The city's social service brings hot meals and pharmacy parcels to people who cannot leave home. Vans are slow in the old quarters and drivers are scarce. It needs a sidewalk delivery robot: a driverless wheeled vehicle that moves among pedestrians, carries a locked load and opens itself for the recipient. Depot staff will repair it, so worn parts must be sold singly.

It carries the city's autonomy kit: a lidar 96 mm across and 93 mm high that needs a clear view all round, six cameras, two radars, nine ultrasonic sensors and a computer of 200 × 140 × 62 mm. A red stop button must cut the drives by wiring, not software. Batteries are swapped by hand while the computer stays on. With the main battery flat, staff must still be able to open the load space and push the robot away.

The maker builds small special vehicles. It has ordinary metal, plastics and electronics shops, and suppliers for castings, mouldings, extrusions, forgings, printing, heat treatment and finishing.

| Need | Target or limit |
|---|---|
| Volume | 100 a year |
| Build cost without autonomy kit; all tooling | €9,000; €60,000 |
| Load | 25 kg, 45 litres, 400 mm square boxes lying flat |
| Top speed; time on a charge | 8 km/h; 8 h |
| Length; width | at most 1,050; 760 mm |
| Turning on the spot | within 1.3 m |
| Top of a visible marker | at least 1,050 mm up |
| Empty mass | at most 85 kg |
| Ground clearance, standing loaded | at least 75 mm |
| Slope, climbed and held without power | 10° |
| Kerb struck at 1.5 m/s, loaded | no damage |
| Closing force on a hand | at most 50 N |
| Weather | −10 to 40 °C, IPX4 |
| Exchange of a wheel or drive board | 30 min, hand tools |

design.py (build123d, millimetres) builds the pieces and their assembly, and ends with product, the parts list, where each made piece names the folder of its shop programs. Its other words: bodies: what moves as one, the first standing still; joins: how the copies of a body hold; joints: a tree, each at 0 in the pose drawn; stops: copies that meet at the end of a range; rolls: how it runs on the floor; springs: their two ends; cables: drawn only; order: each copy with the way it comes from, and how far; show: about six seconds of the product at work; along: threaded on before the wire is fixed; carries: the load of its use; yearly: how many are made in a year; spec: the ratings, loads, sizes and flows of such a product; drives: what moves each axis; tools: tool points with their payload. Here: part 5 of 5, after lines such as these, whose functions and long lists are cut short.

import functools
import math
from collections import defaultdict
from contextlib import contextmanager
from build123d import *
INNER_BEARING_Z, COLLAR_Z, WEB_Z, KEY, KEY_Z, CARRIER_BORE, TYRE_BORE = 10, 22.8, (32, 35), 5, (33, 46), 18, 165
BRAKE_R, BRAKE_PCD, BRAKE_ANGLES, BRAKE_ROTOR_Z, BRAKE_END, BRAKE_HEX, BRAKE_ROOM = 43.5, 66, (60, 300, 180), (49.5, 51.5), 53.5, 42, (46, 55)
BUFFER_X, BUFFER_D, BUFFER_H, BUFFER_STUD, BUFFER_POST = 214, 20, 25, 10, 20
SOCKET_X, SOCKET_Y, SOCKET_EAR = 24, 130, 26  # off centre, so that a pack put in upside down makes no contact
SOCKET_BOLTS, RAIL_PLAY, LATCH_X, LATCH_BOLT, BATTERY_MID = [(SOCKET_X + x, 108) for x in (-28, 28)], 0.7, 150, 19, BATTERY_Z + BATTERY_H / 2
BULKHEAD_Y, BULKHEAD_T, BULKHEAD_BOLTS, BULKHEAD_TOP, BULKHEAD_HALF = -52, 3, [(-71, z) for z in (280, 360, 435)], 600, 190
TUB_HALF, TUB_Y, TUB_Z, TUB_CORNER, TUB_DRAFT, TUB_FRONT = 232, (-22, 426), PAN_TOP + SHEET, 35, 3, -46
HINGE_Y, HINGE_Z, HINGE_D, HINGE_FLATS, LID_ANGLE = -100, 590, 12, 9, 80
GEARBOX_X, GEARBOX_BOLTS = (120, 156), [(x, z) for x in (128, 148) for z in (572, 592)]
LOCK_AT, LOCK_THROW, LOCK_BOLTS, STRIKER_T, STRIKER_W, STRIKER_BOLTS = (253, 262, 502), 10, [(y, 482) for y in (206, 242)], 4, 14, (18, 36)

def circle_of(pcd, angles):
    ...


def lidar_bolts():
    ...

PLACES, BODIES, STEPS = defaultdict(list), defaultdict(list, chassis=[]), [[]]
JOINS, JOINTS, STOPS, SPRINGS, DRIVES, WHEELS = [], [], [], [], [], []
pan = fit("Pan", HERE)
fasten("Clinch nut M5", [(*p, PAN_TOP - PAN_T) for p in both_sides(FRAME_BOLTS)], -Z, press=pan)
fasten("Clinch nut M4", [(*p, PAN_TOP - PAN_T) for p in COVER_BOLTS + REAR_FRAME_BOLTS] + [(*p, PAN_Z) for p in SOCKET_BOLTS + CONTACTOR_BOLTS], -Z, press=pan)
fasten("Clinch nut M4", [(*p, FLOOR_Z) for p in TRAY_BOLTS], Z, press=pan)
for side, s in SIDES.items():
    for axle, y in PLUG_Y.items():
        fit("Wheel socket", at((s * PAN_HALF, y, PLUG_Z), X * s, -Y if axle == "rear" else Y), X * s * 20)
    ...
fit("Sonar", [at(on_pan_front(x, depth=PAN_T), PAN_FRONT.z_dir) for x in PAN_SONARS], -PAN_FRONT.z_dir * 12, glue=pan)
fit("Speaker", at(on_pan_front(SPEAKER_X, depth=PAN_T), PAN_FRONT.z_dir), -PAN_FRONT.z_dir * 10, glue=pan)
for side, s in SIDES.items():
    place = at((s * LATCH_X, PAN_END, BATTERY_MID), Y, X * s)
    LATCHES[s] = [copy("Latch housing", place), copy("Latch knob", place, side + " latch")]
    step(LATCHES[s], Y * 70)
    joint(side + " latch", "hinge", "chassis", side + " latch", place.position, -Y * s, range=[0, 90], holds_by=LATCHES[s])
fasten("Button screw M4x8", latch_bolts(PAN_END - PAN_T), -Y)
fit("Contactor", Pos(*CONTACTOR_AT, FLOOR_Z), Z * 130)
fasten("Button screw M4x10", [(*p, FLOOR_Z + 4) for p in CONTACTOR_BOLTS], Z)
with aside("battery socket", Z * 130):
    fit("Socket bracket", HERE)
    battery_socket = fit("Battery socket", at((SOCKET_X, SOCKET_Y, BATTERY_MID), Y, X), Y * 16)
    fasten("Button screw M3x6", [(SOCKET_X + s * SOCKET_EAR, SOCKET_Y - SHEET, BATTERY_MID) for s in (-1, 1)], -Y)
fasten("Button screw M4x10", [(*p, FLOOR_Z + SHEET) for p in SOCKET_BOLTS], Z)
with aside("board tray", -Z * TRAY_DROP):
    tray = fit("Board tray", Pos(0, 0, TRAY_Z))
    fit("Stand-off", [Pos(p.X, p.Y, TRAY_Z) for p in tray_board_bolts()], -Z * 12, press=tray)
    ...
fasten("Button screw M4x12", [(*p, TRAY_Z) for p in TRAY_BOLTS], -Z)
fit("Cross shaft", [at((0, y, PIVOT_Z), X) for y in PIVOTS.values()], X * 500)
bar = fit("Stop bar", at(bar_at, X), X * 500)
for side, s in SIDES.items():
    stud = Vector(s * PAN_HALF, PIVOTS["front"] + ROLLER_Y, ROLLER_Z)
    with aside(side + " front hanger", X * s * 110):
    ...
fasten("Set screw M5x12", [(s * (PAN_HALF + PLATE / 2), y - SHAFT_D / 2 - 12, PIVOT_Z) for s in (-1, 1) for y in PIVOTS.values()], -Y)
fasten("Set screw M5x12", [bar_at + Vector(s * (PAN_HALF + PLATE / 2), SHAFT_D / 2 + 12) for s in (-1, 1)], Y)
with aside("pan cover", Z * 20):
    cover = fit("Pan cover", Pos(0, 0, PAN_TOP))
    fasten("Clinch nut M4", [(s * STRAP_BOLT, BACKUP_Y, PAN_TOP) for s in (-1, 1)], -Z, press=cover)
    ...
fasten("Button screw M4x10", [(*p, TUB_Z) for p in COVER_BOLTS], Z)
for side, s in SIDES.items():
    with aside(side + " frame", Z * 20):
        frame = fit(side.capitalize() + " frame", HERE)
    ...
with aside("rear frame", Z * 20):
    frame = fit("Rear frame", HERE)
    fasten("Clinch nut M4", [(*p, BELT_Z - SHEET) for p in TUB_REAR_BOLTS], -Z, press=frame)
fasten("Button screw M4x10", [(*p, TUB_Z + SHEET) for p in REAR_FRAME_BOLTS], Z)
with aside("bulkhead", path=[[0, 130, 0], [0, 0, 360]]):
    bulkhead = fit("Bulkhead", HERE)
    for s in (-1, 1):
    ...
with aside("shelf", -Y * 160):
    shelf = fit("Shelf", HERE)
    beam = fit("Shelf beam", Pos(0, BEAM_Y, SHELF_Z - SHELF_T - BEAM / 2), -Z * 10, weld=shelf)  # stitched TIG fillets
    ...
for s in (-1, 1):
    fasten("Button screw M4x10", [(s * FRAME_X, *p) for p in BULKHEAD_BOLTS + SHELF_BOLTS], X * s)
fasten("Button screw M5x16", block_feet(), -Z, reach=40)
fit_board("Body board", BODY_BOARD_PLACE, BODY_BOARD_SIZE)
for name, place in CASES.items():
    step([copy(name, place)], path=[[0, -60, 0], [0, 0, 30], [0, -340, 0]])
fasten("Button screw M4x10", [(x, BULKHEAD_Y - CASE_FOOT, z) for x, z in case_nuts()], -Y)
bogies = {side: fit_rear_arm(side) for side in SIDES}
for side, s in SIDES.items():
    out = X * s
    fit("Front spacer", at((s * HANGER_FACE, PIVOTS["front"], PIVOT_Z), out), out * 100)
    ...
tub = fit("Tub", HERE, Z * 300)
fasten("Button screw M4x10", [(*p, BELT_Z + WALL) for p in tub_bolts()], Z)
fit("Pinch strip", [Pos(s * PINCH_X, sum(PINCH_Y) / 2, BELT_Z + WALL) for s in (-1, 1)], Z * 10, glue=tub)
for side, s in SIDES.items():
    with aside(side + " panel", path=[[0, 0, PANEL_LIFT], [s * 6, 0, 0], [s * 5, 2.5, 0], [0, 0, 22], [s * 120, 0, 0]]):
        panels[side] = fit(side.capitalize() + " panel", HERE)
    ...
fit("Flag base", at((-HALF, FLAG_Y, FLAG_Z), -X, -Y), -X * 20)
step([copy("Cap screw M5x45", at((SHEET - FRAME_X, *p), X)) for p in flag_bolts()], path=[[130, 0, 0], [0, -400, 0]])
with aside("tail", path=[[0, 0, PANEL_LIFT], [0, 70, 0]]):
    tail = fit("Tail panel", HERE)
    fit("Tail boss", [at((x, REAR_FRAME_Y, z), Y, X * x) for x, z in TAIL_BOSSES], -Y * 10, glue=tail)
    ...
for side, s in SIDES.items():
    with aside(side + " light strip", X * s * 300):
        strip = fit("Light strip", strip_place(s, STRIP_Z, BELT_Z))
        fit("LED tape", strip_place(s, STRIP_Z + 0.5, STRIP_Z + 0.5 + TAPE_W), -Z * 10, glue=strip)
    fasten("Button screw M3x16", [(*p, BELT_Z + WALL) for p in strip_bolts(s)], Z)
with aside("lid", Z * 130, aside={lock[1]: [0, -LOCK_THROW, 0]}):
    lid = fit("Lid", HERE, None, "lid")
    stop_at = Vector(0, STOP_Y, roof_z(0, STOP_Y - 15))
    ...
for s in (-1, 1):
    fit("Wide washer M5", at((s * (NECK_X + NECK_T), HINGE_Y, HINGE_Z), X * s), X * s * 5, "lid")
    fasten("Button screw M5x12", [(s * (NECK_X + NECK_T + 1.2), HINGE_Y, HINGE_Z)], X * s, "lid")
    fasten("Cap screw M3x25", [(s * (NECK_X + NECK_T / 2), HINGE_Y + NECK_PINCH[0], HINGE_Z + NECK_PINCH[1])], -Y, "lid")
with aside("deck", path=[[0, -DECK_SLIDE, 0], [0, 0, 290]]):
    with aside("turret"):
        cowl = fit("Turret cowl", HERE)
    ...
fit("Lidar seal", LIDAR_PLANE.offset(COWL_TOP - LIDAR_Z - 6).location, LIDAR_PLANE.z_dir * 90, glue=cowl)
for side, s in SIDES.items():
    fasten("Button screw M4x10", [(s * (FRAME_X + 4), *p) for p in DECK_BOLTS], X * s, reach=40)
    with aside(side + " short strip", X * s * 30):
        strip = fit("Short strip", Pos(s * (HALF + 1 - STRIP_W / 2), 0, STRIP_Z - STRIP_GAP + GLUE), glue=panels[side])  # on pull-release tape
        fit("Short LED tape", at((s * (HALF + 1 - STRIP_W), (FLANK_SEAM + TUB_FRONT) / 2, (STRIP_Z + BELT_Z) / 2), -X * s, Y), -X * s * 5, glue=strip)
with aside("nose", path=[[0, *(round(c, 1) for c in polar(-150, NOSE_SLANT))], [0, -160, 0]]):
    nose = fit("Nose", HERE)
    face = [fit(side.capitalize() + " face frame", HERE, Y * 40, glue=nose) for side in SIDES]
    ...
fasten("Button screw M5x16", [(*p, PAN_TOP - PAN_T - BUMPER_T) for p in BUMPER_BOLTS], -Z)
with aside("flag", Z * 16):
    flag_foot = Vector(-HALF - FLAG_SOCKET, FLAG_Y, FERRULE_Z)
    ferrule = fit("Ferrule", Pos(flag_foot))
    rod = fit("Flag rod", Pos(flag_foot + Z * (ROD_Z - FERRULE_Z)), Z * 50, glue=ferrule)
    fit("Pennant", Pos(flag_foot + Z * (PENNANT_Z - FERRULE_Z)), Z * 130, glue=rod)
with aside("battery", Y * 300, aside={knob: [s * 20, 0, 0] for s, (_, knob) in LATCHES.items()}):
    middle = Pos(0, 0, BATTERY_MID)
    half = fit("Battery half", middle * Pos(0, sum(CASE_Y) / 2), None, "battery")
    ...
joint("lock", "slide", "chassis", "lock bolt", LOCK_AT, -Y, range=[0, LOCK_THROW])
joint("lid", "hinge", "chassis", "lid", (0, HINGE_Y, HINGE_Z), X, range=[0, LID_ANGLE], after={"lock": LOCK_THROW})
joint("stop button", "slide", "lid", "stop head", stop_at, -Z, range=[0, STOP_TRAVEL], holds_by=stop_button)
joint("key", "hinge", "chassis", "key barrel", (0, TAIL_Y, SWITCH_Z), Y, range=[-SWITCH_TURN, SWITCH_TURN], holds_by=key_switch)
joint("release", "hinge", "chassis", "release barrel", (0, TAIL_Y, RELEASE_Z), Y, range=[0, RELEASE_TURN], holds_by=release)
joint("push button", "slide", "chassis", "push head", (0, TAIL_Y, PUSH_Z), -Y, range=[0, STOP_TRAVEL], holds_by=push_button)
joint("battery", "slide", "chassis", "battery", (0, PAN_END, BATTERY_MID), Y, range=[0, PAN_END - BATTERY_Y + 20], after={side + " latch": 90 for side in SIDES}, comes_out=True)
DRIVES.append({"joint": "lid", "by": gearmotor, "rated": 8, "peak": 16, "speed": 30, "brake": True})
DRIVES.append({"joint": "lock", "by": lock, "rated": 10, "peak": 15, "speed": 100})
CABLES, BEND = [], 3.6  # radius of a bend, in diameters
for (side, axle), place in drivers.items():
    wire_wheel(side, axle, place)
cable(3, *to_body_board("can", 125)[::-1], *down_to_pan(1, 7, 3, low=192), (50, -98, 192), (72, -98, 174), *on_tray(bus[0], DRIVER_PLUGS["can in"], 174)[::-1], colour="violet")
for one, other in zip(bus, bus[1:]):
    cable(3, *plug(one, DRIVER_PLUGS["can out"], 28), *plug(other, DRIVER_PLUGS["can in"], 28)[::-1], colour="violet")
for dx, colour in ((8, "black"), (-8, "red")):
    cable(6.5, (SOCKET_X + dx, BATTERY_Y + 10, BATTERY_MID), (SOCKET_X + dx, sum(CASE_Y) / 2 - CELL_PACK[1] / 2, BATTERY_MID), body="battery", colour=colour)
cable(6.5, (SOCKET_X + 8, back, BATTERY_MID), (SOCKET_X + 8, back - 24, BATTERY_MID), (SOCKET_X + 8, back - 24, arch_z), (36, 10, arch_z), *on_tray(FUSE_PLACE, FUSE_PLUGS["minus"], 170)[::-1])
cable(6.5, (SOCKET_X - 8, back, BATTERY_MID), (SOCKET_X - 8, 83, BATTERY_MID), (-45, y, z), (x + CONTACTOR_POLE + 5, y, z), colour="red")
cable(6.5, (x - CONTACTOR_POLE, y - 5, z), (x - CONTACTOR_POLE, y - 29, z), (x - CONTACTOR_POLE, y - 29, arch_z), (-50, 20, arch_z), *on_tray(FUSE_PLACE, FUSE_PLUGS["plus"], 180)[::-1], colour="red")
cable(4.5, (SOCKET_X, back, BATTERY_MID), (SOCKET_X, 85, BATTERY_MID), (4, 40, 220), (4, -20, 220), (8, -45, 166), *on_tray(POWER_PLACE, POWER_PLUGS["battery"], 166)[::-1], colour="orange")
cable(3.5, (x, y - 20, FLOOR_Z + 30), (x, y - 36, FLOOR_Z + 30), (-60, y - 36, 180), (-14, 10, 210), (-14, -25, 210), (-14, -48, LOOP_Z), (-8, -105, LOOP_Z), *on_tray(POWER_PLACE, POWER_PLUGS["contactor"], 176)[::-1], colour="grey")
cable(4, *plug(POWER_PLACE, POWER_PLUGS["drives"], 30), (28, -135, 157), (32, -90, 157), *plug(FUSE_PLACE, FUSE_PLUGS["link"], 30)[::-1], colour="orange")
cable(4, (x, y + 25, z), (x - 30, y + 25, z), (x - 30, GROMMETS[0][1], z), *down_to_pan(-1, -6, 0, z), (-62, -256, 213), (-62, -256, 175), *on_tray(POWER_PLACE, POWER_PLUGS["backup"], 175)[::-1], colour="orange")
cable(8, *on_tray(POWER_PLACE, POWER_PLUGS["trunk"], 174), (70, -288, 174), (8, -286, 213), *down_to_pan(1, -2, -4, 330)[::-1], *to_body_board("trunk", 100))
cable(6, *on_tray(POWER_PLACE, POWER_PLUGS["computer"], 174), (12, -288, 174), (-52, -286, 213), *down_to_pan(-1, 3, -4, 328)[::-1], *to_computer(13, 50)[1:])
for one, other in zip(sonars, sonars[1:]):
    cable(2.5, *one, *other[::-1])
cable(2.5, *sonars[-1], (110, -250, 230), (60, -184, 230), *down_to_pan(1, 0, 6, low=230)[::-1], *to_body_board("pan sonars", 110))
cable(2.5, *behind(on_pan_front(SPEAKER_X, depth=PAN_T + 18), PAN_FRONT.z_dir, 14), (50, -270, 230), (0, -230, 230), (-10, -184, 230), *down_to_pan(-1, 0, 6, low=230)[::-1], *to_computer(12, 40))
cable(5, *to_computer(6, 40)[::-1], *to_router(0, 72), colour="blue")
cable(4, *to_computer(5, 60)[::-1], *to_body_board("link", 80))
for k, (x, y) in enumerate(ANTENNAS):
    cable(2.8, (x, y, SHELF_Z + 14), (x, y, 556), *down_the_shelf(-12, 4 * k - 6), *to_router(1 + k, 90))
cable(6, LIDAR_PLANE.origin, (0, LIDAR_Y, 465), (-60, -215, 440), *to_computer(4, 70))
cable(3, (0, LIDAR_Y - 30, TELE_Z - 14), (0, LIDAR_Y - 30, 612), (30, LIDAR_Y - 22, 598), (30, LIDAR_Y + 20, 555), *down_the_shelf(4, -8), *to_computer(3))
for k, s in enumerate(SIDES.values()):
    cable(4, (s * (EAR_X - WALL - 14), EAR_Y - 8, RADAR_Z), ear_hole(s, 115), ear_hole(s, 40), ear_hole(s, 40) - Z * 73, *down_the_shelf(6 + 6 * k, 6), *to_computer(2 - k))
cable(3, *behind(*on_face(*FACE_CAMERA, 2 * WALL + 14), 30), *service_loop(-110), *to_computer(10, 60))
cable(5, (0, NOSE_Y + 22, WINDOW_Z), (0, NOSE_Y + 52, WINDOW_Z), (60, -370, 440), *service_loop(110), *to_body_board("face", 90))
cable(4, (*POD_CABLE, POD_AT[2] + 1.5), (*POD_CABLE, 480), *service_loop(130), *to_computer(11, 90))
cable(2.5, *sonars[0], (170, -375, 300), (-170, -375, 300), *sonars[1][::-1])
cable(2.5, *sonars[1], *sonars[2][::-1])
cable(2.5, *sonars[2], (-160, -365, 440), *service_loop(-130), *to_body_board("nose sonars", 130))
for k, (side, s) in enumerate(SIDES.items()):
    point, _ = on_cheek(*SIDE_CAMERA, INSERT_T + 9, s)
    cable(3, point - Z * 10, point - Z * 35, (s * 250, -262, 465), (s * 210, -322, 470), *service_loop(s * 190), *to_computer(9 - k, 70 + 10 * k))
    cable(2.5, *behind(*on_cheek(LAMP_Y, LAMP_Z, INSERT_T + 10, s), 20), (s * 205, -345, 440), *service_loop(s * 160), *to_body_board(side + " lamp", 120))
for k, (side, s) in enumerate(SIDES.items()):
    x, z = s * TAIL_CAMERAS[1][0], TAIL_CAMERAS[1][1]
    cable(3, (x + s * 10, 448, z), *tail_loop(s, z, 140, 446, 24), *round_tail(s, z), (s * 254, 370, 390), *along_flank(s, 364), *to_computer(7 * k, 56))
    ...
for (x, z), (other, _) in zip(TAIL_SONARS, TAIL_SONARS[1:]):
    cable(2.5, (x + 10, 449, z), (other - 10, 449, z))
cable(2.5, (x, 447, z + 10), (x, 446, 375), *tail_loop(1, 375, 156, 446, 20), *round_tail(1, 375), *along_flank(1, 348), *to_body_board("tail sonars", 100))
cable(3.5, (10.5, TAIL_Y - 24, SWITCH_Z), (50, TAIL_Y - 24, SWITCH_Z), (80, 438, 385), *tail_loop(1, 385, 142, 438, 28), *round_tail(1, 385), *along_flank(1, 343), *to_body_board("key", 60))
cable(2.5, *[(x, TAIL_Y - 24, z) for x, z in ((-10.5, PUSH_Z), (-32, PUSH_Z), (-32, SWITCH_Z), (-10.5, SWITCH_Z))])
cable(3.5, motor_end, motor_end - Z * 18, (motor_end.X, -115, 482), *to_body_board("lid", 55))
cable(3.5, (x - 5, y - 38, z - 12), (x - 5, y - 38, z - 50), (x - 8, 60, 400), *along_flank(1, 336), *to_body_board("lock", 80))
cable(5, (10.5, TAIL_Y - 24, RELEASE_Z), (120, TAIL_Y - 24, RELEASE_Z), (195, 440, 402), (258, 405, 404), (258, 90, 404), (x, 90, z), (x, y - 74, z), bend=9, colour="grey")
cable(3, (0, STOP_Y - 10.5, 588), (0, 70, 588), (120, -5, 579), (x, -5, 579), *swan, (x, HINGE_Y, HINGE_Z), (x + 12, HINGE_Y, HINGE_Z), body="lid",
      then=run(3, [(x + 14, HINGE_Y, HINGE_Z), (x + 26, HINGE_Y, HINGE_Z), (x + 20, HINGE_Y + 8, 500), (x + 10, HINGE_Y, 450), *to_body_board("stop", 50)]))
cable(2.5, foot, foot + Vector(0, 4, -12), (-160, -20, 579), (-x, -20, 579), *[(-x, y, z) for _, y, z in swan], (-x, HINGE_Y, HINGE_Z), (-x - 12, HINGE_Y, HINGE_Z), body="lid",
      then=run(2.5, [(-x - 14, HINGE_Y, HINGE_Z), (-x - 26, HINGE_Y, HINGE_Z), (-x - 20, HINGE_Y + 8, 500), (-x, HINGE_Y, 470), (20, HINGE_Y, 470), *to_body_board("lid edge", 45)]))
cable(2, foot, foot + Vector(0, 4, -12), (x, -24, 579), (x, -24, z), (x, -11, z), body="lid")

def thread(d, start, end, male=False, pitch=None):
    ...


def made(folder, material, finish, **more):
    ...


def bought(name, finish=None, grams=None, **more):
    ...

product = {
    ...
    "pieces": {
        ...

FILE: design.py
        "Hinge bush": made("hinge_bush", "acetal (POM)", "white plastic"),
        "Hinge shaft": made("hinge_shaft", "stainless steel 303", "stainless steel"),
        "Gooseneck": made("gooseneck", "stainless steel 304", "stainless steel"),
        "Striker": made("striker", "stainless steel 304", "stainless steel"),
        "Stator core": bought("frameless outer-rotor stator 130 x 20, 27 slots, 36 V 250 W", "steel", 660),
        "Stator winding": bought("frameless outer-rotor stator 130 x 20, 27 slots, 36 V 250 W", "copper", 340),
        "Magnet ring": bought("frameless outer rotor 148 x 23, 30 neodymium magnets", "steel", 610),
        "Hall sensor": bought("Hall latch SS41F", "black plastic", 0.1),
        "Brake": bought("slim spring-applied holding brake 87 x 18.5 with hexagon-driven rotor, 5 Nm, 24 V 16 W, held open at 8 V", "zinc steel", 520, threads=[thread(3, (*p, WEB_Z[1]), (*p, WEB_Z[1] + 9)) for p in circle_of(BRAKE_PCD, BRAKE_ANGLES)]),
        "Brake lining": bought("slim spring-applied holding brake 87 x 18.5 with hexagon-driven rotor, 5 Nm, 24 V 16 W, held open at 8 V", "brown plastic", 20),
        "Bearing 6004 inner": bought("BEARING 6004"),
        "Bearing 6004 outer": bought("BEARING 6004"),
        "Bearing 6202 inner": bought("BEARING 6202"),
        "Bearing 6202 outer": bought("BEARING 6202"),
        "Lip seal": bought("radial shaft seal 20 x 30 x 5", "black rubber", 4, material="rubber NBR"),
        "Wave washer": bought("wave spring washer 20.3 x 26 x 0.4, free height 1.5", "steel", 0.7),
        "Hall spacer": bought("nylon spacer 3.2 x 6 x 1.5", "white plastic", 0.04, material="PA6"),
        "O-ring": bought("ORING 147.8x1.5"),
        "Axle key": bought("parallel key DIN 6885 A 5 x 5", "steel", 2),
        "Hinge key": bought("parallel key DIN 6885 A 4 x 4 x 20", "steel", 2),
        "Pivot bush": bought("flanged polymer plain bearing 20 x 23 x 11.5", "dark grey plastic", 2, material="PA6"),
        "Stop sleeve": bought("polyurethane buffer sleeve 14 x 20 x 13, 90 Shore A", "black rubber", 3, material="polyurethane rubber"),
        "Bar sleeve": bought("polyurethane buffer sleeve 20 x 32 x 13, 90 Shore A", "black rubber", 8, material="polyurethane rubber"),
        "E-clip": bought("DIN6799 12"),
        "Buffer": bought("polyurethane rubber buffer 20 x 25, 90 Shore A, with steel plate and stud M6 x 10", "black rubber", 16, threads=[thread(6, (0, 0, 0), (0, 0, BUFFER_STUD), True)]),
        "Wheel socket": bought("sealed 10-pole angled panel socket M16 with keyed plug 12 across, 20 A", "black plastic", 24, threads=[thread(16, (0, 0, 0), (0, 0, -14), True, 1.5)]),
        "Sonar": bought("addressed ultrasonic range sensor with LIN bus in and out, 12 V 0.2 W", "grey plastic", 12),
        "Speaker": bought("waterproof speaker 8 ohm 3 W", "black plastic", 40),
        "Fisheye camera": bought("fisheye camera module 190 degrees, power over coax 12 V 1 W", "#202024 plastic", 25),
        "Tele camera": bought("long-focus camera module, power over coax 12 V 1.5 W", "black plastic", 60),
        "Lidar": bought("64-beam lidar 12 V 10 W", "black plastic", 680, threads=[thread(4, (*p, 0), (*p, 10)) for p in lidar_bolts()]),
        "Lidar cap": bought("64-beam lidar 12 V 10 W", "aluminium", 70),
        "Radar": bought("77 GHz radar module 12 V 2 W", "black plastic", 45),
        "Antenna": bought("LTE, Wi-Fi and GNSS puck antenna", "black plastic", 35),
        "LED matrix": bought("flexible LED matrix 32 x 16, pitch 8, 5 V 12 W", "black plastic", 220),
        "Eye": bought("flexible LED matrix 32 x 16, pitch 8, 5 V 12 W", "#ff2a1c plastic", 5),
        "Lamp": bought("sealed LED lamp module 12 V 2 W", "white plastic", 15),
        "LED tape": bought("sealed red LED tape 5 wide, 720 long, 12 V 2.9 W", "white plastic", 10),
        "Short LED tape": bought("sealed red LED tape 5 wide, 100 long, 12 V 0.4 W", "white plastic", 2),
        "Call panel": bought("call panel with push button and microphone 5 V 0.3 W", "#16181a plastic", 45),
        "Stop switch": bought("emergency stop switch 22 mm, two break contacts, latching", "dark grey plastic", 30, threads=[thread(22, (0, 0, 0), (0, 0, -14), True, 1)]),
        "Stop head": bought("emergency stop switch 22 mm, two break contacts, latching", "#c4121c plastic", 20),
        "Key switch": bought("sealed key switch 22 mm, three positions with detents", "dark grey plastic", 25, threads=[thread(22, (0, 0, 0), (0, 0, -14), True, 1)]),
        "Key barrel": bought("sealed key switch 22 mm, three positions with detents", "stainless steel", 15),
        "Release lock": bought("sealed key lock 22 mm with detent and Bowden cable, draws 12 mm in a quarter turn", "zinc steel", 90, threads=[thread(22, (0, 0, 0), (0, 0, -14), True, 1)]),
        "Release barrel": bought("sealed key lock 22 mm with detent and Bowden cable, draws 12 mm in a quarter turn", "stainless steel", 15),
        "Push switch": bought("sealed push button 22 mm, sprung, one make contact 24 V 6 A", "dark grey plastic", 25, threads=[thread(22, (0, 0, 0), (0, 0, -14), True, 1)]),
        "Push head": bought("sealed push button 22 mm, sprung, one make contact 24 V 6 A", "black plastic", 5),
        "Lid seal": bought("self-adhesive hollow D seal 12 x 12, soft skinned EPDM, 1.5 N on 100 mm at 3 mm, joined to a ring", "black rubber", 42, material="rubber EPDM"),
        "Window tape": bought("double-sided acrylic foam tape 9 x 0.5, 1150 long, laid to a ring", "black foam", 4, material="foam"),
        "Lid stop": bought("FOOT 12x15"),
        "Lid edge": bought("anti-pinch switching edge 6 x 5 x 660 with foot, closes at 25 N, with leads for a second edge in series", "white rubber", 22, material="rubber EPDM"),
        "Rim edge": bought("anti-pinch switching edge 5 x 25 x 930, bends round 20, closes at 25 N, with end resistor 8k2", "black rubber", 80, material="rubber EPDM"),
        "Pinch strip": bought("anti-pinch switching strip 7 x 14 x 284, closes at 25 N, with end resistor 8k2", "black rubber", 22, material="rubber EPDM"),
        "Contactor": bought("sealed DC contactor 72 V 100 A with auxiliary contact, coil 24 V 3 W", "black plastic", 190),
        "Computer": bought("fanless ARM computer with camera inputs, terminated CAN and IMU 12 V 30 W", "dark grey paint", 1400),
        "Router": bought("LTE, Wi-Fi and GNSS router 12 V 4 W", "aluminium", 240),
        "Cell pack": bought("lithium-ion cell pack 10S5P 36 V 24 Ah with protection board, thermistor and heater", "#2f6fb5 plastic", 3900),
        "Backup battery": bought("lithium-ion pack 7S1P 25 V 4 Ah with protection board and thermistor", "#2f6fb5 plastic", 560),
        "Battery socket": bought("keyed floating blind-mate battery socket 120 A", "black plastic", 30, threads=[thread(3, (s * SOCKET_EAR, 0, 0), (s * SOCKET_EAR, 0, 6)) for s in (-1, 1)]),
        "Battery plug": bought("keyed blind-mate battery plug 120 A", "black plastic", 25),
        "Latch housing": bought("key-locked quarter-turn cam latch with detent", "zinc steel", 45, threads=[thread(4, (0, s * LATCH_BOLT, 0), (0, s * LATCH_BOLT, 6.5)) for s in (-1, 1)]),
        "Latch knob": bought("key-locked quarter-turn cam latch with detent", "zinc steel", 50),
        "Lid gearmotor": bought("DC gear motor 24 V 20 W with self-locking worm, slip clutch and absolute encoder on its output, 16 Nm at stall, 5 rpm", "zinc steel", 480, threads=[thread(4, (x, BULKHEAD_Y, z), (x, BULKHEAD_Y - 10, z)) for x, z in GEARBOX_BOLTS]),
        "Lid gearmotor output": bought("DC gear motor 24 V 20 W with self-locking worm, slip clutch and absolute encoder on its output, 16 Nm at stall, 5 rpm", "brass", 70),
        "Lock solenoid": bought("sprung solenoid bolt actuator with bolt switch and cable release 24 V 8 W", "zinc steel", 140),
        "Lock bolt": bought("sprung solenoid bolt actuator with bolt switch and cable release 24 V 8 W", "stainless steel", 10),
        "Flag rod": bought("pultruded glass-fibre rod 6 x 560", "#3a3c3a plastic", 31),
        "Thermal pad": bought("thermal gap pad 50 x 40 x 6", "light blue rubber", 29, material="silicone"),
        "Axle grommet": bought("rubber cable grommet 6 x 8 x 12", "black rubber", 0.4, material="rubber EPDM"),
        "Lead sleeve": bought("nylon cable sleeve 6 x 7 x 10", "white plastic", 0.1, material="PA6"),
        "Lidar seal": bought("rubber sealing ring 94 x 107.6 x 7", "light grey rubber", 13, material="rubber EPDM"),
        "Cable bush": bought("nylon cable bush 22 x 26 x 9", "black plastic", 1.4, material="PA6"),
        "Grommet": bought("rubber grommet 30 x 22", "black rubber", 3, material="rubber EPDM"),
        "Breather": bought("membrane vent M16 x 1.5 with O-ring, 2 litres a minute at 7 kPa", "black plastic", 5, threads=[thread(16, (0, 0, 0), (0, 0, -12), True, 1.5)]),
        "Blanking grommet": bought("rubber blanking grommet 60", "light grey rubber", 10, material="rubber EPDM"),
        "Gasket spacer": bought("spacer ring 4.3 x 9 x 2", "aluminium", 0.3),
        "Panel nut M16": bought("ISO4035 M16x1.5"),
        "Panel nut M22": bought("panel nut M22 x 1", "black plastic", 3, threads=[thread(22, (0, 0, 0), (0, 0, 5), False, 1)]),
        "Wide washer M5": bought("washer DIN 9021 M5", "stainless steel", 1.5),
        "Wide washer M6": bought("washer DIN 9021 M6", "stainless steel", 2.8),
        "Stand-off": bought("STANDOFF M3x8"),
        "Threaded insert M3": bought("INSERT M3x6"),
        "Clinch nut M4": bought("CLINCH M4"),
        "Clinch nut M5": bought("CLINCH M5"),
        "Cap screw M3x25": bought("ISO4762 M3x25"),
        "Cap screw M5x16": bought("ISO4762 M5x16"),
        "Cap screw M5x20": bought("ISO4762 M5x20"),
        "Cap screw M5x45": bought("ISO4762 M5x45"),
        "Cap screw M6x20": bought("ISO4762 M6x20"),
        "Cap screw M6x70": bought("ISO4762 M6x70"),
        "Button screw M3x10": bought("ISO7380 M3x10"),
        "Button screw M3x12": bought("ISO7380 M3x12"),
        "Button screw M3x16": bought("ISO7380 M3x16"),
        "Button screw M3x6": bought("ISO7380 M3x6"),
        "Button screw M4x10": bought("ISO7380 M4x10"),
        "Button screw M4x12": bought("ISO7380 M4x12"),
        "Button screw M4x8": bought("ISO7380 M4x8"),
        "Button screw M5x10": bought("ISO7380 M5x10"),
        "Button screw M5x12": bought("ISO7380 M5x12"),
        "Button screw M5x16": bought("ISO7380 M5x16"),
        "Button screw M6x12": bought("ISO7380 M6x12"),
        "Button screw M6x20": bought("ISO7380 M6x20"),
        "Button screw M8x16": bought("ISO7380 M8x16"),
        "Set screw M5x12": bought("ISO4026 M5x12"),
        "Tapping screw 2.9x9.5": bought("TAPPING 2.9x9.5"),
        "Tapping screw 4.2x13": bought("TAPPING 4.2x13"),
        "Tapping screw 4.2x16": bought("TAPPING 4.2x16"),
        "Tapping screw 4.2x19": bought("TAPPING 4.2x19"),
    },
    "bodies": dict(BODIES),
    "joins": JOINS,
    "joints": JOINTS,
    "stops": STOPS,
    "springs": SPRINGS,
    "drives": DRIVES,
    "rolls": {"along": [0, -1, 0], "wheels": WHEELS},
    "tools": [{"on": "Tub-1", "at": [0, sum(TUB_Y) / 2, TUB_Z + 100], "payload_kg": 25}],
    "carries": [{"on": ["Tub-1"], "newtons": 250}],

    # Rails and what hangs on them
    #   36 V drives, 96 A peak: cell pack -> blind-mate plug (120 A) -> contactor (100 A) -> fuse board, a 20 A 58 V fuse for each wheel -> six wheel drivers, 16 A peak each; precharged through 24 ohm
    #   36 V logic, 5 A: blind-mate plug -> power board. The 25 V backup pack joins through diodes, so it rests until the main pack is flat or out; a charger keeps it full with 0.1 A
    #   Key switch: OFF stops all converters; RUN starts them, down to 24 V, where the backup pack still has a quarter left; PUSH puts that pack on the six brakes alone (4 A) while the sprung push button in the tail is held in, so that the robot rolls free
    #   24 V 5 A: power board -> body board (1.3 A), and through two relays in series, one on each contact of the stop switch and both on the watchdog, to RUN
    #   RUN, 24 V: contactor coil, precharge, the gate enables and brake coils of all six drivers (0.45 A held, opened two at a time with 1.3 A), lid gear motor (0.83 A) and lock solenoid (0.33 A)
    #     The body board reads both relays and the contactor's auxiliary contact before each start, and doesn't start on a welded one
    #   12 V 2.8 A: power board -> computer, and from its ports call panel and speaker
    #   12 V 2.1 A: power board -> the computer's sensor ports -> lidar, six cameras, two radars, router with four antennas
    #   12 V 1.1 A: body board -> two lamps and four LED tapes (low-side FETs), nine sonars in three chains on one LIN bus
    #   5 V 2.5 A: body board -> LED matrix, lid encoder. Two pinch strips and the lid's two edges, these in series, cut the closing input of the lid's bridge; the bolt's switch goes to the body board
    #   Each wheel driver -> wheel socket -> ten-core lead through the axle: three phases, Hall board with three sensors (5 V), brake (from RUN or PUSH only, never from the bridge's bus)
    #   CAN: computer -> body board -> the six wheel drivers in a chain, with 120 ohm at the computer and at the last driver
    "cables": CABLES,
    "order": STEPS[0],
    "show": [
        {"light": True, "seconds": 0.3},
        {"move": {"roll": 700}, "seconds": 1.6},
        {"move": {"left front arm": 12, "right front arm": 12, "roll": 800}, "seconds": 0.4},
        {"move": {"left front arm": 0, "right front arm": 0, "left middle arm": 10, "right middle arm": 10, "roll": 1000}, "seconds": 0.5},
        {"move": {"left middle arm": 8, "right middle arm": 8, "left bogie": 8, "right bogie": 8, "roll": 1200}, "seconds": 0.5},
        {"move": {"left middle arm": 0, "right middle arm": 0, "left bogie": 0, "right bogie": 0, "roll": 1300}, "seconds": 0.4},
        {"move": {"lock": LOCK_THROW}, "seconds": 0.2},
        {"move": {"lid": LID_ANGLE}, "seconds": 2.7},
        {"move": {"lid": 0}, "seconds": 2.7},
        {"move": {"lock": 0}, "seconds": 0.2},
    ],
    # 860 Wh for about 106 W: computer, sensors and lights 71, brakes held open 11, contactor and relays 4, driving half the time 20
    "spec": {"grams": 70000, "size": [None, None, 1187], "volts": 36, "run_hours": 8},
}
